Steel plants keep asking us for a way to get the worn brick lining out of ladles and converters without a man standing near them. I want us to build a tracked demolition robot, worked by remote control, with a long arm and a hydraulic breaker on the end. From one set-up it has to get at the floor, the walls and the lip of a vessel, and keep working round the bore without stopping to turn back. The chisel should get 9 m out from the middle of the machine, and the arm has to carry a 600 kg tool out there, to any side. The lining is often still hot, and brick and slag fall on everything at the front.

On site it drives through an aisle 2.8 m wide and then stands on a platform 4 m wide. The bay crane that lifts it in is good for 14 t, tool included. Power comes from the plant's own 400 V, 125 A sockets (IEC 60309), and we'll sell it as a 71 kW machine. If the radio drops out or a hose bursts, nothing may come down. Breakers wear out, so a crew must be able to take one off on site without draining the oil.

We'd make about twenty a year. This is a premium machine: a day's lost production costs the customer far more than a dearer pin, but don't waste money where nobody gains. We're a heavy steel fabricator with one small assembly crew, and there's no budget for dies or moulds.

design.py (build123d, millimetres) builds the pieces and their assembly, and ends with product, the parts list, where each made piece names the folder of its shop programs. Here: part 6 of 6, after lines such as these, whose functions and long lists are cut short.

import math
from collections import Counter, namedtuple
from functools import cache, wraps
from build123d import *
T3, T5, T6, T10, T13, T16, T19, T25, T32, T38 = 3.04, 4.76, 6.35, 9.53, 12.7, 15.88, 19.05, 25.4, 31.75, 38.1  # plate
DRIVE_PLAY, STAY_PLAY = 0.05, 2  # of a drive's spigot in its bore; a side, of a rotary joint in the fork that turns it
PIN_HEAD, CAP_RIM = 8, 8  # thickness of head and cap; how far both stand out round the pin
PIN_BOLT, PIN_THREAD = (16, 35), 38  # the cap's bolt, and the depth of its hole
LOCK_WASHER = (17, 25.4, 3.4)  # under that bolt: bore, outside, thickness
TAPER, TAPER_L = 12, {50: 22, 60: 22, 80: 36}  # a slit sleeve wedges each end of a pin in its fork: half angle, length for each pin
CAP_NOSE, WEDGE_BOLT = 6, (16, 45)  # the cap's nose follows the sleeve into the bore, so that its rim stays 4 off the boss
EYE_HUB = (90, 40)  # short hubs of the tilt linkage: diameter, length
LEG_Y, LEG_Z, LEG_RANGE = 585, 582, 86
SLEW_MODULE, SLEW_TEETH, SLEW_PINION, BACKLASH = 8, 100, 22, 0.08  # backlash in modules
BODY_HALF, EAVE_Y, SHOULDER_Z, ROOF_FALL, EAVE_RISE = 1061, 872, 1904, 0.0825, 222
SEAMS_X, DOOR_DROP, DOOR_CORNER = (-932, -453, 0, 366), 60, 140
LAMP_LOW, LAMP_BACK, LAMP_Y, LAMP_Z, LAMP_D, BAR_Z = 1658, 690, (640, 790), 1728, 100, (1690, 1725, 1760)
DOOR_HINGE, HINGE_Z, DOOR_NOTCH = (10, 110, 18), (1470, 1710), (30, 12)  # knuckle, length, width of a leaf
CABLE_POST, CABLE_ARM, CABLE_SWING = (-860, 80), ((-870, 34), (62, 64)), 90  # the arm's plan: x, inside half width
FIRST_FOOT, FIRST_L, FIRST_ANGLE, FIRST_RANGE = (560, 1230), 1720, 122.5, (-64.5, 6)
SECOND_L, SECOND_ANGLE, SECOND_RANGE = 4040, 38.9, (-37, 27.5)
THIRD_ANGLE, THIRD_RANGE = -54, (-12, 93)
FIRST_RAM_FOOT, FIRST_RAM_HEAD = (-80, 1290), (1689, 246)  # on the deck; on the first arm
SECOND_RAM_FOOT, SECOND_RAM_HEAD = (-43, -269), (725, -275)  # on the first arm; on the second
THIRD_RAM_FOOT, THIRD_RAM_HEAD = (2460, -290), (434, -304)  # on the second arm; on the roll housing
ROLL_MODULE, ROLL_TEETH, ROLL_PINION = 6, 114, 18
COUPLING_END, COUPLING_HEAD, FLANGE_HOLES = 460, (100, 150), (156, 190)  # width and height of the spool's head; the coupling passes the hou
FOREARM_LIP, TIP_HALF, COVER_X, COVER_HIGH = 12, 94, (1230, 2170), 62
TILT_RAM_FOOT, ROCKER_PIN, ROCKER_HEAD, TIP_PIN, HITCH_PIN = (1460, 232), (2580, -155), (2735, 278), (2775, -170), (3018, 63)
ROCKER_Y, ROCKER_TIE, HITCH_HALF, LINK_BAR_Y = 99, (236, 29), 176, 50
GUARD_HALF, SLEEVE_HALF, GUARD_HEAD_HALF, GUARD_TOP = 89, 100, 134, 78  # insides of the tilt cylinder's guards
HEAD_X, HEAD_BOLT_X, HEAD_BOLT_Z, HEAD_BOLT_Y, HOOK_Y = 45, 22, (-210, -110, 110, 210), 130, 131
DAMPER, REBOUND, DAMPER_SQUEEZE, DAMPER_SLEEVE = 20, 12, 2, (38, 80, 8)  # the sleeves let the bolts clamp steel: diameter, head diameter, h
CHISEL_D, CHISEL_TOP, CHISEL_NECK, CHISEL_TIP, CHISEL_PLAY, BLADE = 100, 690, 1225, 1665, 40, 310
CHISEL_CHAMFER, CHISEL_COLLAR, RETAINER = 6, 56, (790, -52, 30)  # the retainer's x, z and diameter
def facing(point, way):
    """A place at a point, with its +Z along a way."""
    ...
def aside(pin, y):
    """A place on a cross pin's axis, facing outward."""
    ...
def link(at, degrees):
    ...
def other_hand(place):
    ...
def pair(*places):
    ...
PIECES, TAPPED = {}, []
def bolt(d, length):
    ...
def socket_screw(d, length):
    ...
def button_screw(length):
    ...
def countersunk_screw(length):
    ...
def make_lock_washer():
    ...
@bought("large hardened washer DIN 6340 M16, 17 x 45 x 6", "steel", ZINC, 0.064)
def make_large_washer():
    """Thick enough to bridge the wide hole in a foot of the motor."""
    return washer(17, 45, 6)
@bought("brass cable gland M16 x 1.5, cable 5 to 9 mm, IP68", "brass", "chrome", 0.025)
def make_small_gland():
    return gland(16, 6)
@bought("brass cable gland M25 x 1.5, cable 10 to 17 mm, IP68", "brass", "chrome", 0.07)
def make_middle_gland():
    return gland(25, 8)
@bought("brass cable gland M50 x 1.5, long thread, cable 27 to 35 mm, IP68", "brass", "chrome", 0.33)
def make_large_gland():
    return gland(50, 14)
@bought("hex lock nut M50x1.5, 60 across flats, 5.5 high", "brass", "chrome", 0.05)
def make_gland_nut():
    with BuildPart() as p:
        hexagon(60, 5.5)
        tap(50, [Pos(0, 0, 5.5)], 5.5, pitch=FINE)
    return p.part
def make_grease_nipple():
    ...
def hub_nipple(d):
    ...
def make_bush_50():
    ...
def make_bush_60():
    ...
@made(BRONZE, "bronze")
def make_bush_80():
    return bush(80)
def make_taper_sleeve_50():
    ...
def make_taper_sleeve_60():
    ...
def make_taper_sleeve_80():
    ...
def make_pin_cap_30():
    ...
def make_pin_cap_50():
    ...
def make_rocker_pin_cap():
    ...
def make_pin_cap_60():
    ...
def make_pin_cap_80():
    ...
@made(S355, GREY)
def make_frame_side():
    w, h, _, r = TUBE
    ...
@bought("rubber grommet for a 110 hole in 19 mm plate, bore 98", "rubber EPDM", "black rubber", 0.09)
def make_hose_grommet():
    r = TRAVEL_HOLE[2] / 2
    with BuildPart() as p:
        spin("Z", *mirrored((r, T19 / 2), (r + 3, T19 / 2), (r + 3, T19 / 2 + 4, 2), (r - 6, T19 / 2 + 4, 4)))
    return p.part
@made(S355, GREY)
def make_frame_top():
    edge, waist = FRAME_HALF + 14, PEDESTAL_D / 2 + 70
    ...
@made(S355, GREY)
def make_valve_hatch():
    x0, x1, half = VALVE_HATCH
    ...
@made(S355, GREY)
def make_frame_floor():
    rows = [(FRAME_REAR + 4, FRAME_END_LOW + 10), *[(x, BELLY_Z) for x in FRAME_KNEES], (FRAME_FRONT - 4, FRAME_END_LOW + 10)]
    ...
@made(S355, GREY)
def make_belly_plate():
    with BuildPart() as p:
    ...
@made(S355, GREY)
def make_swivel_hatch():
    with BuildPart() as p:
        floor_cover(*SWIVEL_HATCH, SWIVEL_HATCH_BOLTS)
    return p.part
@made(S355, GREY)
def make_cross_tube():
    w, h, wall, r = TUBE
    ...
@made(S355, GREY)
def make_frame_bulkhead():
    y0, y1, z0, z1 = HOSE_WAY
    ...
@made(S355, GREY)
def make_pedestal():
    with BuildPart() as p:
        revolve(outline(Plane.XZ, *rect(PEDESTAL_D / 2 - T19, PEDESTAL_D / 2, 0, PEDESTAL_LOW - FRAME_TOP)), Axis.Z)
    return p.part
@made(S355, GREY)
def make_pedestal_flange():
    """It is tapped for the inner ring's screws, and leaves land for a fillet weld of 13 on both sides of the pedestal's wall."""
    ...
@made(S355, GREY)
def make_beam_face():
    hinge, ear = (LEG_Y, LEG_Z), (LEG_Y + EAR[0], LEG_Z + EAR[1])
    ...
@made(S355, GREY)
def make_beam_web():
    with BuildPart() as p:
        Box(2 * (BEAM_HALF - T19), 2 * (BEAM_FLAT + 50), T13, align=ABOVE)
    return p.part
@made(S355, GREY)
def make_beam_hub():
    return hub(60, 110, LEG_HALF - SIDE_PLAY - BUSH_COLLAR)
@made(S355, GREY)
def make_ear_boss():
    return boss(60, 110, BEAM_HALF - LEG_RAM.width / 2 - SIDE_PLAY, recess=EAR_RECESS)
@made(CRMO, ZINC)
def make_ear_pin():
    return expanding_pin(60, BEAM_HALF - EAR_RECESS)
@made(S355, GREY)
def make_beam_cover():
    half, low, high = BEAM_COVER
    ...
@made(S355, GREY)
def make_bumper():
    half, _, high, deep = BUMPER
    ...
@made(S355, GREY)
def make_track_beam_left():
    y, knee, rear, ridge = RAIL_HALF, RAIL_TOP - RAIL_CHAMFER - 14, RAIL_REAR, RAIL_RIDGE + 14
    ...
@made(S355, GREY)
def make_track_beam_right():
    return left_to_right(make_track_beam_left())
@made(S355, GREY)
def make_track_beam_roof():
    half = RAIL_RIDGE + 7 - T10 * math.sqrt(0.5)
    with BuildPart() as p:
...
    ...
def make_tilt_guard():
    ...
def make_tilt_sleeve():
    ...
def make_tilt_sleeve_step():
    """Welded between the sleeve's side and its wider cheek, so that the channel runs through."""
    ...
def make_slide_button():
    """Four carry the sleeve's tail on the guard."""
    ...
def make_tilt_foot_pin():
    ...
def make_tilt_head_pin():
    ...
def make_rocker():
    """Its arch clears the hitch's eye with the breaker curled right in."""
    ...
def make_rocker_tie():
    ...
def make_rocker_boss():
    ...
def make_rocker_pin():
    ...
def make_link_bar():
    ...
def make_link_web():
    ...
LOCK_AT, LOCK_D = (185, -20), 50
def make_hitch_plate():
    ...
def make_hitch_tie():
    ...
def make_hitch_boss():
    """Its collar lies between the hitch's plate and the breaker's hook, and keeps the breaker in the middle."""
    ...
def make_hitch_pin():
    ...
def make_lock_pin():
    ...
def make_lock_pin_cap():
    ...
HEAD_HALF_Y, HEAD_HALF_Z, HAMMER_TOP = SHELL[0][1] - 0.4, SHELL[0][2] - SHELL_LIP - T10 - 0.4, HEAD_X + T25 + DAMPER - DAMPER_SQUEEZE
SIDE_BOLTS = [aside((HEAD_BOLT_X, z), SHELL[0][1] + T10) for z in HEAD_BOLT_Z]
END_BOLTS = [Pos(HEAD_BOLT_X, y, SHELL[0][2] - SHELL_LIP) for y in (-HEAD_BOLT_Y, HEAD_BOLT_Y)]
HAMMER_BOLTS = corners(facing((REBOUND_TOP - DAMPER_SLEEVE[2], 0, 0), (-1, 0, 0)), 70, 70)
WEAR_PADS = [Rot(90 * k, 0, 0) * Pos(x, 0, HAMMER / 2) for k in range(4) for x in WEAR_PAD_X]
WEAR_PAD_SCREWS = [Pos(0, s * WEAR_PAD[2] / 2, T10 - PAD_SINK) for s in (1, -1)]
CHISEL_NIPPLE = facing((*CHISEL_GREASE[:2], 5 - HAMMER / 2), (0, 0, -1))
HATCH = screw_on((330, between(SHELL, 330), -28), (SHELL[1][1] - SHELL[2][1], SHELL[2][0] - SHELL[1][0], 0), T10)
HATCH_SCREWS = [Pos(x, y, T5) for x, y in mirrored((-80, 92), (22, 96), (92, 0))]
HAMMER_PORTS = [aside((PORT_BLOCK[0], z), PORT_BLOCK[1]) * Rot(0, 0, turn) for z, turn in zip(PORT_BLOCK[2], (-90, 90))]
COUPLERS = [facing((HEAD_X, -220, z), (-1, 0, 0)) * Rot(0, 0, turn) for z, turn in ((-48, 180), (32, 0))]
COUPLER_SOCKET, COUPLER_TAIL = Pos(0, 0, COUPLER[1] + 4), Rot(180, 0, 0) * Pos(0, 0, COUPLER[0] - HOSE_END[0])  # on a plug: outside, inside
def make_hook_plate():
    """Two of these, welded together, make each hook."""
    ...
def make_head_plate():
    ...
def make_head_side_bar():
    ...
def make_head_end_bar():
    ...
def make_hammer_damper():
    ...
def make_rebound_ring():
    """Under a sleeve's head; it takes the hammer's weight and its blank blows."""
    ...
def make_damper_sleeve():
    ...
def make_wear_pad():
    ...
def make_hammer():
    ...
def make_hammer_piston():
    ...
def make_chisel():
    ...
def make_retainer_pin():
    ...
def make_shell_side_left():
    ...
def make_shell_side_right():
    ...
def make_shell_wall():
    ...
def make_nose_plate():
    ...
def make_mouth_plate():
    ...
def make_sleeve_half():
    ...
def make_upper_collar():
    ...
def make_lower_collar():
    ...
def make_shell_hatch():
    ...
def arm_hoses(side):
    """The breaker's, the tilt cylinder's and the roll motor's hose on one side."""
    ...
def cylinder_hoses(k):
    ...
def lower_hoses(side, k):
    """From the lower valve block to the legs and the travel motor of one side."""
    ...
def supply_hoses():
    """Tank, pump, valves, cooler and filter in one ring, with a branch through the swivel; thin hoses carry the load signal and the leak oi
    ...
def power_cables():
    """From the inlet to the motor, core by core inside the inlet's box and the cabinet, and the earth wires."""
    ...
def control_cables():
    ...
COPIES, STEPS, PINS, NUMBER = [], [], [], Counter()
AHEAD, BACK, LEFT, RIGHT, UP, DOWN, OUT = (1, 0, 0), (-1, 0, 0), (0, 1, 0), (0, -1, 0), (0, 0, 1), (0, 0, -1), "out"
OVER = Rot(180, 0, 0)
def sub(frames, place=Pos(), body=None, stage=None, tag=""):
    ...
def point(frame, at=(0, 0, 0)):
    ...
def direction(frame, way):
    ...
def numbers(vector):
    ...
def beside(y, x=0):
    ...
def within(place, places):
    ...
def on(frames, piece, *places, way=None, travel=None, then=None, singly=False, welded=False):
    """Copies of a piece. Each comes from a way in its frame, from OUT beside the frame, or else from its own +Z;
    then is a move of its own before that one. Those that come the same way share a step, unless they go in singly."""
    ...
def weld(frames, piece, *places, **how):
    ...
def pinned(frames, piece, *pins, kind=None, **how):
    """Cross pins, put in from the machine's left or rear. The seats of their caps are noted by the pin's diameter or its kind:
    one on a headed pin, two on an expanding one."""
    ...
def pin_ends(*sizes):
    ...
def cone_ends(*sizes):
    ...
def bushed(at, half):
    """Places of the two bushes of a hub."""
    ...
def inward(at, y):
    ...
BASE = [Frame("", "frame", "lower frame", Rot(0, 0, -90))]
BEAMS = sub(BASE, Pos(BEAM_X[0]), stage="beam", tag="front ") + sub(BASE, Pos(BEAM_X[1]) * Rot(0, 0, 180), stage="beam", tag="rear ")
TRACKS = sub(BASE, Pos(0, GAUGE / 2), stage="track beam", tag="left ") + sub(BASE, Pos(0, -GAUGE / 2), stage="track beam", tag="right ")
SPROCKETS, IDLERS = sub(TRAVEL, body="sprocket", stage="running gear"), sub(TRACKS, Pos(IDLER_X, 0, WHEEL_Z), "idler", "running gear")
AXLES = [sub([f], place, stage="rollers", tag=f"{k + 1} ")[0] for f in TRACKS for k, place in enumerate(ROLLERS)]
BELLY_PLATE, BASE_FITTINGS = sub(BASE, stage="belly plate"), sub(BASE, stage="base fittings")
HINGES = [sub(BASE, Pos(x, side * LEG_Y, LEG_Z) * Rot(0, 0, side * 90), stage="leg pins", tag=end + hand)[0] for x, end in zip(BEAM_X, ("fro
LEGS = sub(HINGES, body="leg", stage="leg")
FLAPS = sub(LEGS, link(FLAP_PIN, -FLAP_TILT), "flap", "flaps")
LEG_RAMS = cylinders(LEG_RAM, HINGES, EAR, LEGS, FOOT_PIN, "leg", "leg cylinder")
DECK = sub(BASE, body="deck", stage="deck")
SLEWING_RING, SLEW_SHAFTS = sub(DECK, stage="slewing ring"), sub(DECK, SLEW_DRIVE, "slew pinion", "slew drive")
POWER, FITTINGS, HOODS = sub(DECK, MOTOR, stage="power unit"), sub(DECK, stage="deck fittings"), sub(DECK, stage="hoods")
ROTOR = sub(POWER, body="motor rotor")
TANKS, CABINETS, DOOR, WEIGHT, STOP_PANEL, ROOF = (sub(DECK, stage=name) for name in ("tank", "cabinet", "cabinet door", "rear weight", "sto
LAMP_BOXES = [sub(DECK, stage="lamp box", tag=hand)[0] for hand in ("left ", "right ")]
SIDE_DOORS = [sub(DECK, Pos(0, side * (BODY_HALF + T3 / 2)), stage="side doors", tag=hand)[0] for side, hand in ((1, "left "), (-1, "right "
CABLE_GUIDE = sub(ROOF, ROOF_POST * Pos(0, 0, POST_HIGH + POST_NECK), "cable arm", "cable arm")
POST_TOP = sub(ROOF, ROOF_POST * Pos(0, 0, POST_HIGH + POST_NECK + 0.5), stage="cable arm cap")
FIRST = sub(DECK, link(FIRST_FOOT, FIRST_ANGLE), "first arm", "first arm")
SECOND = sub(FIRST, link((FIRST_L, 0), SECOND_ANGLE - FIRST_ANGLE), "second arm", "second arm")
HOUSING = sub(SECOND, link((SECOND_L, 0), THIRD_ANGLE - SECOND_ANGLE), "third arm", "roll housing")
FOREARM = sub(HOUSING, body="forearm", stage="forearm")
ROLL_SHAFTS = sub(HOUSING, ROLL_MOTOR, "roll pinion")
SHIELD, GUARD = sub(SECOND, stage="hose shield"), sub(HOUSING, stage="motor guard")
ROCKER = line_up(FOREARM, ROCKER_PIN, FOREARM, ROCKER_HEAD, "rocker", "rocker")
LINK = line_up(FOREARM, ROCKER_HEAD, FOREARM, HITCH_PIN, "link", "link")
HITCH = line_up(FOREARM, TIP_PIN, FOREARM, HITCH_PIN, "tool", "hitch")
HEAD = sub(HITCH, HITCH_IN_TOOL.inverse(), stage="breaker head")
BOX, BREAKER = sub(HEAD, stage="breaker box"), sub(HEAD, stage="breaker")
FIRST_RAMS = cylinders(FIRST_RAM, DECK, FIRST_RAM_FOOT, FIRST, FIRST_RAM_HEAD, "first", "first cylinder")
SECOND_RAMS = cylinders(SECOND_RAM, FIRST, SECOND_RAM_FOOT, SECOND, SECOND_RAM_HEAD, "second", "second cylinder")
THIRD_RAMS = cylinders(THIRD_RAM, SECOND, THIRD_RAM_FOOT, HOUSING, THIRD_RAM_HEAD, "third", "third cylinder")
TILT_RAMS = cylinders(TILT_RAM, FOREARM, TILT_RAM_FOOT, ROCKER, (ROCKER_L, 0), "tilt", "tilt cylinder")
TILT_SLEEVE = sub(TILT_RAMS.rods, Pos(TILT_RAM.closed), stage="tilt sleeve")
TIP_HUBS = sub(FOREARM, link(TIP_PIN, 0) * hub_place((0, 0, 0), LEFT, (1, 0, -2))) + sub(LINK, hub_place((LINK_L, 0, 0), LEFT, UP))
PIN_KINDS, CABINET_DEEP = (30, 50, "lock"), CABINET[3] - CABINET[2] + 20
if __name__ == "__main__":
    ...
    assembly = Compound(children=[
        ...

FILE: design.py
        *on(HOUSING, bolt(16, 60), *ROLL_OUTER_BOLTS),  # Bolt M16x60
        *on(sub(HOUSING, stage="guard bolts"), make_grease_nipple(), *ROLL_NIPPLES, ROLL_GEAR_NIPPLE),  # Grease nipple
        *on(HOUSING, make_roll_band(), way=BACK, travel=900),  # Roll band
        *on(HOUSING, bolt(8, 16), *pair(*BAND_SCREWS)),  # Bolt M8x16
        *weld(GUARD, make_motor_guard()),  # Motor guard
        *weld(GUARD, make_motor_guard_back(), way=BACK),  # Motor guard back
        *weld(GUARD, make_motor_guard_foot(), way=DOWN),  # Motor guard foot
        *on(sub(HOUSING, stage="guard bolts"), bolt(12, 50), *GUARD_FRONT_SCREWS),  # Bolt M12x50
        *on(sub(HOUSING, stage="guard bolts"), bolt(10, 20), *pair(GUARD_PEG * Pos(0, 0, T5))),  # Bolt M10x20

        *weld(FOREARM, make_forearm_flange()),  # Forearm flange
        *weld(FOREARM, make_coupling_stay(), *beside((COUPLING_HEAD[0] + T13) / 2 + STAY_PLAY), way=AHEAD),  # Coupling stay
        *weld(FOREARM, make_forearm_side_left(), way=AHEAD),  # Forearm side left
        *weld(FOREARM, make_forearm_roof(), way=RIGHT),  # Forearm roof
        *weld(FOREARM, make_forearm_floor(), way=RIGHT),  # Forearm floor
        *weld(FOREARM, make_rear_forearm_rib(), way=RIGHT),  # Rear forearm rib
        *weld(FOREARM, make_front_forearm_rib(), way=RIGHT),  # Front forearm rib
        *weld(FOREARM, make_forearm_side_right(), way=RIGHT),  # Forearm side right
        *weld(FOREARM, make_tilt_ram_lug(), *beside(64 + T19 / 2)),  # Tilt ram lug
        *weld(FOREARM, make_eye_hub(), *pair(aside(TILT_RAM_FOOT, EYE_Y + EYE_HUB[1]))),  # Eye hub
        *weld(FOREARM, make_rocker_hub(), link(ROCKER_PIN, 0) * facing((0, 0, 0), LEFT)),  # Rocker hub
        *weld(TIP_HUBS, make_tip_hub()),  # Tip hub
        *on(sub(FOREARM, stage="forearm bolts"), bolt(16, 55), *ROLL_INNER_BOLTS),  # Bolt M16x55
        *on(sub(FOREARM, stage="forearm bolts"), make_flange_hose_end(), *SPOOL_PORTS, travel=200, singly=True),  # Flange hose end
        *on(sub(FOREARM, stage="forearm bolts"), socket_screw(10, 55), *[port * s for port in SPOOL_PORTS for s in FLANGE_SCREWS], travel=200),  # Socket screw M10x55
        *on(sub(FOREARM, stage="forearm bolts"), make_root_cover(), *pair(ROOT_COVER)),  # Root cover
        *on(sub(FOREARM, stage="forearm bolts"), make_hose_cover(), *pair(HOSE_COVER)),  # Hose cover
        *on(sub(FOREARM, stage="forearm bolts"), bolt(8, 12), *pair(*within(ROOT_COVER, ROOT_COVER_SCREWS), *within(HOSE_COVER, HOSE_COVER_SCREWS))),  # Bolt M8x12
        *weld(ROCKER, make_rocker_tie(), link(ROCKER_TIE, 0)),  # Rocker tie
        *weld(ROCKER, make_rocker(), *beside(ROCKER_Y + T19 / 2), way=OUT),  # Rocker
        *weld(ROCKER, make_rocker_boss(), *pair(aside((0, 0), ROCKER_Y + 32))),  # Rocker boss
        *weld(ROCKER, make_eye_hub(), *pair(aside((ROCKER_L, 0), ROCKER_EYE_Y + EYE_HUB[1]))),  # Eye hub
        *weld(LINK, make_link_bar(), *beside(LINK_BAR_Y + T19 / 2), way=OUT, travel=120),  # Link bar
        *weld(LINK, make_link_web()),  # Link web
        *weld(LINK, make_eye_hub(), *pair(aside((0, 0), EYE_Y + EYE_HUB[1]))),  # Eye hub
        *on(FOREARM, make_bush_50(), *inward(TILT_RAM_FOOT, EYE_Y), *bushed(ROCKER_PIN, ROCKER_HUB_HALF)),  # Bush 50
        *on(ROCKER, make_bush_50(), *inward((ROCKER_L, 0), ROCKER_EYE_Y)),  # Bush 50
        *on(LINK, make_bush_50(), *inward((0, 0), EYE_Y)),  # Bush 50
        *on(FOREARM, make_bush_60(), *bushed(TIP_PIN, TIP_HALF)),  # Bush 60
        *on(LINK, make_bush_60(), *bushed((LINK_L, 0), TIP_HALF)),  # Bush 60
        *on(TIP_HUBS, make_grease_nipple(), hub_nipple(110), singly=True),  # Grease nipple
        *weld(HITCH, make_hitch_tie(), link(LOCK_AT, 0)),  # Hitch tie
        *weld(HITCH, make_hitch_plate(), *beside(ROCKER_Y + T19 / 2), way=OUT),  # Hitch plate
        *weld(HITCH, make_hitch_boss(), *pair(aside((0, 0), HITCH_HALF), aside((HITCH_L, 0), HITCH_HALF))),  # Hitch boss

        *pinned(sub(DECK, stage="first arm pins"), make_first_arm_pin(), FIRST_FOOT, then=(0, -250, 0)),  # First arm pin
        *pinned(sub(FIRST, stage="first arm pins"), make_first_ram_pin(), FIRST_RAM_HEAD),  # First ram pin
        *pinned(sub(SECOND, stage="second arm pin"), make_root_pin()),  # Root pin
        *on(SECOND_RAMS.barrels, make_second_barrel(), way=DOWN, travel=400),  # Second barrel
        *on(SECOND_RAMS.rods, make_second_rod()),  # Second rod
        *pinned(sub(FIRST, stage="second cylinder"), make_ram_pin(), SECOND_RAM_FOOT),  # Ram pin
        *pinned(sub(SECOND, stage="second cylinder"), make_ram_pin(), SECOND_RAM_HEAD),  # Ram pin
        *on(THIRD_RAMS.barrels, make_third_barrel(), way=DOWN, travel=300),  # Third barrel
        *on(THIRD_RAMS.rods, make_third_rod()),  # Third rod
        *pinned(sub(SECOND, stage="third cylinder"), make_ram_pin(), THIRD_RAM_FOOT),  # Ram pin
        *pinned(sub(SECOND, stage="third arm pins"), make_elbow_pin(), (SECOND_L, 0)),  # Elbow pin
        *pinned(sub(HOUSING, stage="third arm pins"), make_hinge_pin(), THIRD_RAM_HEAD),  # Hinge pin
        *pinned(sub(ROCKER, stage="linkage pins"), make_rocker_pin()),  # Rocker pin
        *pinned(sub(HITCH, stage="linkage pins"), make_hitch_pin(), (0, 0), (HITCH_L, 0)),  # Hitch pin
        *on(TILT_RAMS.barrels, make_tilt_barrel(), travel=250),  # Tilt barrel
        *on(TILT_RAMS.rods, make_tilt_rod()),  # Tilt rod
        *on(TILT_RAMS.barrels, make_tilt_guard()),  # Tilt guard
        *on(TILT_RAMS.barrels, bolt(10, 20), Pos(GUARD_PAD, 0, GUARD_TOP + T5)),  # Bolt M10x20
        *on(TILT_RAMS.barrels, button_screw(16), Pos(GUARD_REST, 0, GUARD_TOP + T5)),  # Button screw M8x16
        *weld(TILT_SLEEVE, make_tilt_sleeve()),  # Tilt sleeve
        *weld(TILT_SLEEVE, make_tilt_sleeve_step(), *pair(SLEEVE_STEP_AT), way=DOWN),  # Tilt sleeve step
        *on(TILT_SLEEVE, make_slide_button(), *SLIDE_BUTTONS, singly=True),  # Slide button
        *on(sub(TILT_SLEEVE, stage="tilt pins"), bolt(10, 20), Pos(-SLEEVE_PAD, 0, SLEEVE_TOP + T5)),  # Bolt M10x20
        *pinned(sub(TILT_RAMS.barrels, stage="tilt pins"), make_tilt_foot_pin()),  # Tilt foot pin
        *pinned(sub(TILT_SLEEVE, stage="tilt pins"), make_tilt_head_pin()),  # Tilt head pin

        *weld(HEAD, make_head_plate()),  # Head plate
        *weld(HEAD, make_head_side_bar(), *pair(aside((0, 0), HEAD_HALF_Y)), way=BACK),  # Head side bar
        *weld(HEAD, make_head_end_bar(), Pos(0, 0, HEAD_HALF_Z), OVER * Pos(0, 0, HEAD_HALF_Z), way=BACK),  # Head end bar
        *weld(HEAD, make_hook_plate(), *beside(HOOK_Y + T19 / 2), *beside(HOOK_Y + 1.5 * T19), way=BACK),  # Hook plate
        *on(HEAD, make_coupler_plug(), *COUPLERS),  # Coupler plug
        *on(HEAD, make_bulkhead_nut(), *[plug * Pos(0, 0, -T25) * OVER for plug in COUPLERS], travel=40),  # Bulkhead nut
        *on(HEAD, make_bent_hose_end(), *[plug * COUPLER_TAIL for plug in COUPLERS], travel=20),  # Bent hose end
        *on(HEAD, make_hammer_damper(), way=AHEAD),  # Hammer damper
        *on(HEAD, make_hammer(), way=AHEAD),  # Hammer
        *on(sub(HEAD, body="piston"), make_hammer_piston()),  # Hammer piston
        *on(HEAD, make_rebound_ring(), *[place * Pos(0, 0, -DAMPER_SLEEVE[2] - REBOUND + DAMPER_SQUEEZE) for place in HAMMER_BOLTS]),  # Rebound ring
        *on(HEAD, make_damper_sleeve(), *[place * Pos(0, 0, -DAMPER_SLEEVE[2]) for place in HAMMER_BOLTS]),  # Damper sleeve
        *on(HEAD, bolt(20, 90), *HAMMER_BOLTS),  # Bolt M20x90
        *on(HEAD, make_wear_pad(), *WEAR_PADS),  # Wear pad
        *on(HEAD, countersunk_screw(20), *[pad * s for pad in WEAR_PADS for s in WEAR_PAD_SCREWS]),  # Countersunk screw M8x20
        *on(HEAD, make_flange_hose_end(), *HAMMER_PORTS, singly=True),  # Flange hose end
        *on(HEAD, make_grease_nipple(), CHISEL_NIPPLE),  # Grease nipple
        *weld(BOX, make_sleeve_half(), Pos(), OVER, way=OUT),  # Sleeve half
        *weld(BOX, make_upper_collar(), way=BACK, travel=60),  # Upper collar
        *weld(BOX, make_lower_collar(), way=AHEAD, travel=80),  # Lower collar
        *weld(BOX, make_shell_wall(), Pos(), OVER),  # Shell wall
        *weld(BOX, make_shell_side_left(), way=LEFT),  # Shell side left
        *weld(BOX, make_shell_side_right(), way=RIGHT),  # Shell side right
        *weld(BOX, make_nose_plate(), Pos(), OVER),  # Nose plate
        *weld(BOX, make_mouth_plate(), way=AHEAD),  # Mouth plate
        *on(BREAKER, bolt(16, 30), *pair(*SIDE_BOLTS), *END_BOLTS, *within(OVER, END_BOLTS)),  # Bolt M16x30
        *on(BREAKER, socket_screw(10, 55), *[port * s for port in HAMMER_PORTS for s in FLANGE_SCREWS], travel=120),  # Socket screw M10x55
        *on(BREAKER, make_shell_hatch(), *pair(HATCH)),  # Shell hatch
        *on(BREAKER, button_screw(16), *pair(*within(HATCH, HATCH_SCREWS))),  # Button screw M8x16
        *on(sub(BREAKER, body="chisel"), make_chisel(), way=AHEAD, travel=460),  # Chisel
        *pinned(BREAKER, make_retainer_pin(), RETAINER[:2]),  # Retainer pin
        *pinned(sub(HITCH, stage="lock"), make_lock_pin(), LOCK_AT, kind="lock"),  # Lock pin
        *on(sub(HEAD, stage="couplers"), make_coupler_socket(), *[plug * COUPLER_SOCKET for plug in COUPLERS], travel=30),  # Coupler socket

        *on(cone_ends(50), make_taper_sleeve_50(), singly=True),  # Taper sleeve 50
        *on(cone_ends(60), make_taper_sleeve_60(), travel=80, singly=True),  # Taper sleeve 60
        *on(cone_ends(80), make_taper_sleeve_80(), singly=True),  # Taper sleeve 80
        *on(pin_ends(30), make_pin_cap_30()),  # Pin cap 30
        *on(pin_ends("lock"), make_lock_pin_cap()),  # Lock pin cap
        *on(pin_ends(50), make_pin_cap_50(), singly=True),  # Pin cap 50
        *on(cone_ends(50), make_rocker_pin_cap(), singly=True),  # Rocker pin cap
        *on(cone_ends(60), make_pin_cap_60(), travel=60, singly=True),  # Pin cap 60
        *on(cone_ends(80), make_pin_cap_80(), singly=True),  # Pin cap 80
        *on(pin_ends(*PIN_KINDS), make_lock_washer(), Pos(0, 0, PIN_HEAD), travel=50, singly=True),  # Lock washer
        *on(pin_ends(*PIN_KINDS), bolt(*PIN_BOLT), Pos(0, 0, PIN_HEAD + LOCK_WASHER[2]), travel=82, singly=True),  # Bolt M16x35
        *on(cone_ends(*TAPER_L), make_lock_washer(), Pos(0, 0, CAP_NOSE + PIN_HEAD), travel=50, singly=True),  # Lock washer
        *on(cone_ends(*TAPER_L), bolt(*WEDGE_BOLT), Pos(0, 0, CAP_NOSE + PIN_HEAD + LOCK_WASHER[2]), travel=88, singly=True),  # Bolt M16x45

        *weld(LAMP_BOXES[:1], make_lamp_wall_left()),  # Lamp wall left
        *weld(LAMP_BOXES[1:], make_lamp_wall_right()),  # Lamp wall right
        *weld(LAMP_BOXES[:1] + sub(LAMP_BOXES[1:], Pos(0, 0, 2 * LAMP_LOW - T3) * OVER), make_lamp_shelf(), Pos(0, 0, LAMP_LOW - T3 / 2), way=AHEAD),  # Lamp shelf
        *weld(LAMP_BOXES[:1], make_lamp_bar(), *[Pos(0, 0, z) for z in BAR_Z], way=AHEAD),  # Lamp bar
        *weld(LAMP_BOXES[1:], make_lamp_bar(), *[Pos(0, 0, z) * OVER for z in BAR_Z], way=AHEAD),  # Lamp bar
        *on(LAMP_BOXES[:1], make_work_lamp(), *LAMPS, way=UP),  # Work lamp
        *on(LAMP_BOXES[1:], make_work_lamp(), *map(other_hand, LAMPS), way=UP),  # Work lamp
        *on(LAMP_BOXES[:1], bolt(10, 16), *[lamp * LAMP_SCREW for lamp in LAMPS]),  # Bolt M10x16
        *on(LAMP_BOXES[1:], bolt(10, 16), *[other_hand(lamp) * LAMP_SCREW for lamp in LAMPS]),  # Bolt M10x16
        *on(HOODS, bolt(8, 12), *pair(*LAMP_BOX_SCREWS)),  # Bolt M8x12
        *on(HOODS, make_hood_frame_left(), travel=200),  # Hood frame left
        *on(HOODS, make_hood_frame_right(), travel=200),  # Hood frame right
        *on(HOODS, make_skirt_cover(), *beside(BODY_HALF + T10 + T3 / 2), way=OUT),  # Skirt cover
        *on(HOODS, button_screw(25), *pair(*SKIRT_SCREWS)),  # Button screw M8x25
        *on(HOODS, make_pod_left(), way=(1, 1, 0)),  # Pod left
        *on(HOODS, make_pod_right(), way=(1, -1, 0)),  # Pod right
        *on(HOODS, make_pod_cap_left(), way=(1, 1, 1)),  # Pod cap left
        *on(HOODS, make_pod_cap_right(), way=(1, -1, 1)),  # Pod cap right
        *on(HOODS, make_rear_shoulder_left(), way=LEFT),  # Rear shoulder left
        *on(HOODS, make_rear_shoulder_right(), way=RIGHT),  # Rear shoulder right
        *on(HOODS, make_middle_shoulder_left(), way=LEFT),  # Middle shoulder left
        *on(HOODS, make_middle_shoulder_right(), way=RIGHT),  # Middle shoulder right
        *on(HOODS, make_front_panel_right(), way=RIGHT),  # Front panel right
        *on(STOP_PANEL, make_front_panel_left()),  # Front panel left
        *on(STOP_PANEL, make_stop_button(), STOP_BUTTON),  # Stop button
        *on(STOP_PANEL, make_stop_button_nut(), STOP_BUTTON * Pos(0, 0, -T3) * OVER, travel=50),  # Stop button nut
        *on(STOP_PANEL, make_switch_handle(), SWITCH_HANDLE),  # Switch handle
        *on(STOP_PANEL, socket_screw(4, 12), *within(SWITCH_HANDLE, HANDLE_SCREWS)),  # Socket screw M4x12
        *weld(SIDE_DOORS, make_rear_door(), way=LEFT),  # Rear door
        *weld(SIDE_DOORS, make_middle_door(), way=LEFT),  # Middle door
        *[copy for f, side in zip(SIDE_DOORS, (1, -1)) for copy in weld([f], make_door_hinge(), *[aside((SEAMS_X[1], z), side * T3 / 2) for z in HINGE_Z])],  # Door hinge
        *on(HOODS, make_corner_panel(), *beside(BODY_HALF + T3 / 2), way=OUT),  # Corner panel
        *on(sub(DECK, stage="hood screws"), button_screw(12), *pair(*sum(DOOR_SCREWS + SLOPE_SCREWS, POD_SCREWS + CAP_SCREWS + WALL_SCREWS))),  # Button screw M8x12
        *on(ROOF, make_roof()),  # Roof
        *on(ROOF, make_roof_beam(), ROOF_POST * Pos(0, 0, -T5), way=DOWN),  # Roof beam
        *on(ROOF, button_screw(16), *pair(ROOF_BEAM_SCREW)),  # Button screw M8x16
        *on(ROOF, make_antenna(), ANTENNA),  # Antenna
        *on(ROOF, make_cable_post(), ROOF_POST),  # Cable post
        *on(ROOF, bolt(16, 50), ROOF_POST * Pos(0, 0, -T5 - T19) * OVER),  # Bolt M16x50
        *on(ROOF, make_stop_peg(), *STOP_PEGS, way=UP),  # Stop peg
        *on(ROOF, bolt(20, 55), *[place * Pos(0, 0, T5 + T19) for place in STOP_PEGS]),  # Bolt M20x55
        *on(sub(ROOF, stage="roof screws"), button_screw(16), *pair(*ROOF_SCREWS, *ROOF_TAB_SCREWS)),  # Button screw M8x16
        *weld(CABLE_GUIDE, make_cable_arm_hub()),  # Cable arm hub
        *weld(CABLE_GUIDE, make_cable_arm(), Pos(0, 0, -2 * T5)),  # Cable arm
        *on(CABLE_GUIDE, button_screw(12), *within(Pos(0, 0, -2 * T5), CABLE_ARM_SCREWS)),  # Button screw M8x12
        *on(POST_TOP, make_pin_cap_50()),  # Pin cap 50
        *on(POST_TOP, make_lock_washer(), Pos(0, 0, PIN_HEAD)),  # Lock washer
        *on(POST_TOP, bolt(*PIN_BOLT), Pos(0, 0, PIN_HEAD + LOCK_WASHER[2])),  # Bolt M16x35
    ])

    # ==== How it holds together and moves

    def named(label, frame):
        return next(c.name for c in COPIES if c.shape.label == label and c.frame.body == frame.body and frame.tag.startswith(c.frame.tag))

    def weldment(copy):
        return "lower frame" if copy.frame.stage in ("beam", "track beam", "base fittings") else copy.frame.stage

    def touching(copies, gap, group=weldment):
        boxes = [c.shape.bounding_box(gap, optimal=False) for c in copies]
        near = lambda a, b: all(lo <= hi + gap for lo, hi in zip((*a.min, *b.min), (*b.max, *a.max)))
        return [(a.name, b.name) for k, a in enumerate(copies) for j, b in enumerate(copies[:k]) if a.frame.body == b.frame.body and group(a) == group(b) and near(boxes[k], boxes[j]) and a.shape.distance_to(b.shape) < gap]

    def joint(kind, frames, parents, axis, span=None, **more):
        return [{"name": f.body, "type": kind, "on": p.body, "moves": f.body, "at": numbers(point(f)), "axis": numbers(direction(f, axis)), **({"range": list(span)} if span else {}), **more} for f, p in zip(frames, parents)]

    def loop(frames, at, others):
        return [{"between": [f.body, o.body], "at": numbers(point(f, at)), "axis": numbers(direction(f, RIGHT))} for f, o in zip(frames, others)]

    def drive(frames, fixed, moving, rated, peak, speed, brake=True):
        return [{"joint": f.body, "by": [f"{fixed}-{k + 1}", f"{moving}-{k + 1}"], "rated": round(rated), "peak": round(peak), "speed": speed, "brake": brake} for k, f in enumerate(frames)]

    def steps(*stages, tag=""):
        return [step for stage in stages for f, step in STEPS if f.stage == stage and f.tag.startswith(tag)]

    def built(frames, way, travel, more=lambda tag: [], how=None):
        """For each frame: its stage is built aside, and then brought in as one."""
        return [step for f in frames for step in ({"group": f.tag + f.stage, "steps": steps(f.stage, tag=f.tag) + more(f.tag)}, {"put": ["@" + f.tag + f.stage], **(how or {"from": numbers(direction(f, way)), "travel": travel})})]

    def under_the_tabs(side):
        """Tank and cabinet come down beside the roof's tabs, and move in over the skirt."""
        return {"path": [numbers(point(DECK[0], move)) for move in ((0, 0, 240), (-20, side * 120, 0), (0, 0, 1000))]}

    BESIDE_THE_PIN = {"path": [numbers(point(DECK[0], move)) for move in ((0, 0, 140), (0, 20, 0), (0, 0, 560))]}  # the slew drive comes down beside the first cylinder's foot
    SWUNG = sub(HITCH, link((0, 0), -25))[0]  # the breaker is hooked on the tip pin's bosses, and swung up onto the front ones
    HOOK_ON = {"turn": {"at": numbers(point(SWUNG)), "axis": numbers(direction(SWUNG, RIGHT)), "angle": -25}, "path": [numbers(direction(SWUNG, BACK) * 72), numbers(direction(SWUNG, (-1, 0, -2)) * 400)]}
    TIPPED = sub(DECK, Pos(0, CABINET_FACE + T3 + T5, DOOR_LOW) * Rot(-30, 0, 0))[0]  # the cabinet's door is stood on its ledge through the hood frame, and tipped shut
    TIP_IN = {"turn": {"at": numbers(point(TIPPED)), "axis": numbers(direction(TIPPED, BACK)), "angle": 30}, "path": [numbers(direction(TIPPED, UP) * 400)]}

    RAMS = (LEG_RAMS, FIRST_RAMS, SECOND_RAMS, THIRD_RAMS, TILT_RAMS)
    ROLLER_SHELLS = sub(AXLES, body="roller")

    product = {
        "name": "Remote-controlled demolition robot with rolling forearm",
        "yearly": 20,

        "pieces": PIECES,
        "bodies": {body: [c.name for c in COPIES if c.frame.body == body] for body in dict.fromkeys(c.frame.body for c in COPIES)},
        "joins": [
            *[[a, b, "weld"] for a, b in touching([c for c in COPIES if c.welded], 0.2)],  # MAG
            *[[a, b, "press"] for a, b in touching([c for c in COPIES if c.name.startswith("Bush") or c.welded and c.shape.label.endswith((" hub", "First arm"))], 0.05) if a.startswith("Bush") and not b.startswith("Bush")],
            *[[a, b, "press"] for a, b in touching([c for c in COPIES if c.name.startswith("Taper sleeve") or c.shape.label.endswith((" boss", " fork", "First arm"))], 0.05, lambda c: c.frame.body)
              if a.startswith("Taper sleeve")],  # a taper press fit: the bolt in the pin's end wedges each slit sleeve out against its bore
            ["Pump coupling-1", "Main motor rotor-1", "press"], ["Pump coupling-1", "Pump shaft-1", "press"],  # light press fits; the keys carry the torque
            ["Door gasket-1", "Cabinet door-1", "glue"],
        ],
        "joints": [
            *joint("hinge", DECK, BASE, UP),
            *joint("hinge", FIRST, DECK, RIGHT, FIRST_RANGE),
            *joint("hinge", SECOND, FIRST, RIGHT, SECOND_RANGE),
            *joint("hinge", HOUSING, SECOND, RIGHT, THIRD_RANGE),
            *joint("hinge", FOREARM, HOUSING, AHEAD),
            *joint("hinge", HITCH, FOREARM, RIGHT, TILT_RANGE),
            *joint("hinge", ROCKER, FOREARM, RIGHT),
            *joint("hinge", LINK, ROCKER, RIGHT),
            *joint("slide", sub(HEAD, body="piston"), HITCH, AHEAD, (-100, 0)),
            *joint("slide", sub(HEAD, body="chisel"), HITCH, BACK, (0, CHISEL_PLAY), holds_by="load"),
            *joint("hinge", LEGS, HINGES, RIGHT, (0, LEG_RANGE)),
            *joint("hinge", FLAPS, LEGS, RIGHT, (-80, 2)),
            *[j for c in RAMS for j in joint("hinge", c.barrels, c.feet, RIGHT) + joint("slide", c.rods, c.barrels, AHEAD, (-c.out, c.ram.stroke - c.out))],
            *joint("hinge", SPROCKETS[:1] + sub(SPROCKETS[1:], OVER), TRACKS, LEFT),
            *joint("hinge", IDLERS, TRACKS, LEFT),
            *joint("hinge", ROLLER_SHELLS, AXLES, LEFT),
            *joint("hinge", SLEW_SHAFTS, DECK, UP),
            *joint("hinge", ROLL_SHAFTS, HOUSING, AHEAD),
            *joint("hinge", ROTOR, DECK, LEFT),
            *joint("hinge", CABLE_GUIDE, DECK, UP, (-CABLE_SWING, CABLE_SWING), holds_by="load"),  # a free swivel, which the supply cable drags round
        ],
        "stops": [
            *[{"joint": "cable arm", "at": at, "between": ["Cable arm-1", f"Stop peg-{k}"]} for k, at in ((1, -CABLE_SWING), (2, CABLE_SWING))],
            *[{"joint": "tool", "at": at, "between": ["Tilt rod-1", "Tilt barrel-1"]} for at in TILT_RANGE],
            *[{"joint": "chisel", "at": at, "between": ["Chisel-1", stop]} for at, stop in ((0, "Retainer pin-1"), (CHISEL_PLAY, "Hammer-1"))],
        ],
        "loops": [*[p for c in RAMS for p in loop(c.rods, (c.ram.closed, 0), c.heads)], *loop(LINK, (LINK_L, 0), HITCH)],
        "couples": [
            {"follows": "slew pinion", "drive": "deck", "ratio": -SLEW_TEETH / SLEW_PINION, "between": ["Slew pinion-1", "Slew inner ring-1"]},
            {"follows": "roll pinion", "drive": "forearm", "ratio": ROLL_TEETH / ROLL_PINION, "between": ["Roll pinion-1", "Roll inner ring-1"]},
            *[{"follows": f.body, "drive": s.body, "between": [named(wheel, f), named("Sprocket", s)], "belt": named("Track", t)}
              for t, s in zip(TRACKS, SPROCKETS) for wheel, frames in (("Idler wheel", IDLERS), ("Roller shell", ROLLER_SHELLS)) for f in frames if f.tag.startswith(t.tag)],
        ],
        "followers": [{"joint": f.body, "between": [next(c.name for c in COPIES if c.frame.body == f.body), f"Beam face-{3 + k // 2}"], "toward": 1} for k, f in enumerate(FLAPS)],
        # At 185 bar. An arm's cylinder is rated at its shortest lever, lifting, and peaks at its longest; a leg's is rated where it stands.
        # Slew and roll work at 125 and 150 bar, and peak where their shock valves open. A cylinder's brake is its load-holding valve
        "drives": [
            *drive(DECK, "Slew drive", "Slew pinion", 25e3, 31e3, 22.5),
            *drive(FIRST, "First barrel", "First rod", 210e3, 335e3, 7.5),
            *drive(SECOND, "Second barrel", "Second rod", 165e3, 221e3, 10),
            *drive(HOUSING, "Third barrel", "Third rod", 65e3, 120e3, 18),
            *drive(FOREARM, "Roll drive", "Roll pinion", 12e3, 14.5e3, 36),
            *drive(HITCH, "Tilt barrel", "Tilt rod", 14e3, 56e3, 40),
            *drive(LEGS, "Leg barrel", "Leg rod", 72e3, 77e3, 15),
            *drive(SPROCKETS, "Travel motor", "Travel hub", 10e3, 10e3, 170),
            *drive(sub(HEAD, body="piston"), "Hammer", "Hammer piston", 10e3, 10e3, 2400, brake=False),
            *drive(ROTOR, "Main motor", "Main motor rotor", 458, 1145, 8880, brake=False),
        ],
        "tools": [{"on": "Hitch plate-1", "at": numbers(point(HEAD[0], (500, 0))), "payload_kg": 600}],
        # 400 V, 125 A: inlet in its box, main switch with fuses, contactor, soft starter, 71 kW motor; 4 x 35 mm2 for 90 C with earth, and two cores for the
        # motor's thermistors. The pump's power limiter keeps the motor to 62 kW, or 112 A. The main switch is worked and padlocked from outside.
        # A 6 A breaker behind the main switch feeds the power supply and the cooler's fans. Motor, supply, cabinet, door and deck are earthed at one bar.
        # 24 V, always on: through a 4 A breaker to the radio receiver and its horn, and through a 6 A breaker to the boards' logic, sensors and lamps.
        # 24 V for the valves: through a 16 A breaker and the safety relay to both boards. The stop button, the receiver's stop channel or the upper board's
        # enable output open the relay: contactor and coils drop, the spools spring to centre, the brakes close. Only the radio's start key resets it.
        # Each output switches both leads of its load, limits its own current and reports it; a current that nobody asked for takes the enable away.
        # Upper board: 14 valve coils of 0.7 A for slew, arms, roll, tilt and breaker, four lamps of 1 A, the relay's enable and the starter's run input.
        # It starts and stops the motor from the radio, reads oil pressure, level and temperature, and stops the motor when the oil is low or hot.
        # Before each start the receiver sounds the horn and the board flashes the work lamps; the operator can sound the horn at any time.
        # Lower board: 12 coils for tracks and legs. Both 24 V rails, 0 V and the CAN bus pass the swivel's slip ring.
        # Each hydraulic motor releases its spring brake with its own oil; each cylinder is held by its load-holding valve.
        "cables": [
            *[hose for side in (1, -1) for hose in arm_hoses(side)],
            *[hose for k in (0, 1) for hose in cylinder_hoses(k) + lower_hoses(1, k) + lower_hoses(-1, k)],
            *supply_hoses(), *power_cables(), *control_cables(),
        ],
        "order": [
            *steps("lower frame"), *built(BEAMS, AHEAD, 100), *built(TRACKS[:1], LEFT, 100), *built(TRACKS[1:], RIGHT, 100), *steps("base fittings"),
            *built(BELLY_PLATE, DOWN, 200), *steps("hatches"), *built(sub(BEAMS, stage="beam cover"), AHEAD, 50), *steps("beam bolts", "running gear", "rollers"),
            *[{"put": step["put"], "in_place": "wound"} for step in steps("tracks")],  # laid round the wheels and closed by a master pin
            *built(LEGS, AHEAD, 400, lambda tag: steps("leg cylinder", tag=tag)), *steps("leg pins", "flaps"),
            *steps("slewing ring"), *built(DECK, UP, 250), *steps("slew bolts"), *built(POWER, UP, 1200), *steps("motor bolts", "first cylinder"), *built(SLEW_SHAFTS, UP, 700, how=BESIDE_THE_PIN), *steps("deck fittings"),
            *built(TANKS, UP, 1200, how=under_the_tabs(-1)), *built(CABINETS, UP, 1200, how=under_the_tabs(1)), *steps("deck bolts"), *built(WEIGHT, BACK, 400), *steps("weight bolts"),
            *built(FIRST, (1, 0, -1), 500), *steps("first arm pins"),
            *built(SECOND, AHEAD, 400, lambda tag: built(SHIELD, UP, 330) + steps("shield bolts")), *steps("second arm pin", "second cylinder", "third cylinder"),
            *built(HOUSING, (1, 0, 1), 500, lambda tag: built(GUARD, UP, 300) + steps("guard bolts") + built(FOREARM, AHEAD, 200) + steps("forearm bolts")), *steps("third arm pins"),
            *built(ROCKER, AHEAD, 300), *built(HITCH, DOWN, 200), *built(LINK, UP, 200), *steps("linkage pins", "tilt cylinder"), *built(TILT_SLEEVE, UP, 200), *steps("tilt pins"),
            *built(HEAD, AHEAD, 300, lambda tag: built(BOX, AHEAD, 1000) + steps("breaker"), HOOK_ON), *steps("lock", "couplers"),
            *built(LAMP_BOXES, AHEAD, 400), *steps("hoods"), *built(DOOR, LEFT, 400, how=TIP_IN), *steps("door screws"), *built(SIDE_DOORS[:1], LEFT, 100), *built(SIDE_DOORS[1:], RIGHT, 100), *built(STOP_PANEL, LEFT, 300), *steps("hood screws"), *built(ROOF, UP, 100), *steps("roof screws"), *built(CABLE_GUIDE, UP, 80), *steps("cable arm cap"),
        ],
        "show": [
            {"move": {"rear left leg": 45}, "seconds": 0.5},
            {"move": {"rear left leg": 0}, "seconds": 0.5},
            {"move": {"deck": 35, "first arm": -36, "second arm": 14, "third arm": 50, "forearm": 180, "tool": -35}, "seconds": 1.5},
            {"move": {"first arm": -34, "third arm": 16, "forearm": 360, "tool": 0}, "seconds": 1.5},
            *[{"move": {"piston": piston, "chisel": chisel}, "seconds": 0.15} for piston, chisel in ((-100, CHISEL_PLAY), (0, CHISEL_PLAY), (0, 0)) * 2],
            {"move": {"deck": 0, "first arm": 0, "second arm": 0, "third arm": 0}, "seconds": 1.4},
        ],
        "spec": {"grams": 13_600_000, "volts": 400, "watts": 71_000},
    }
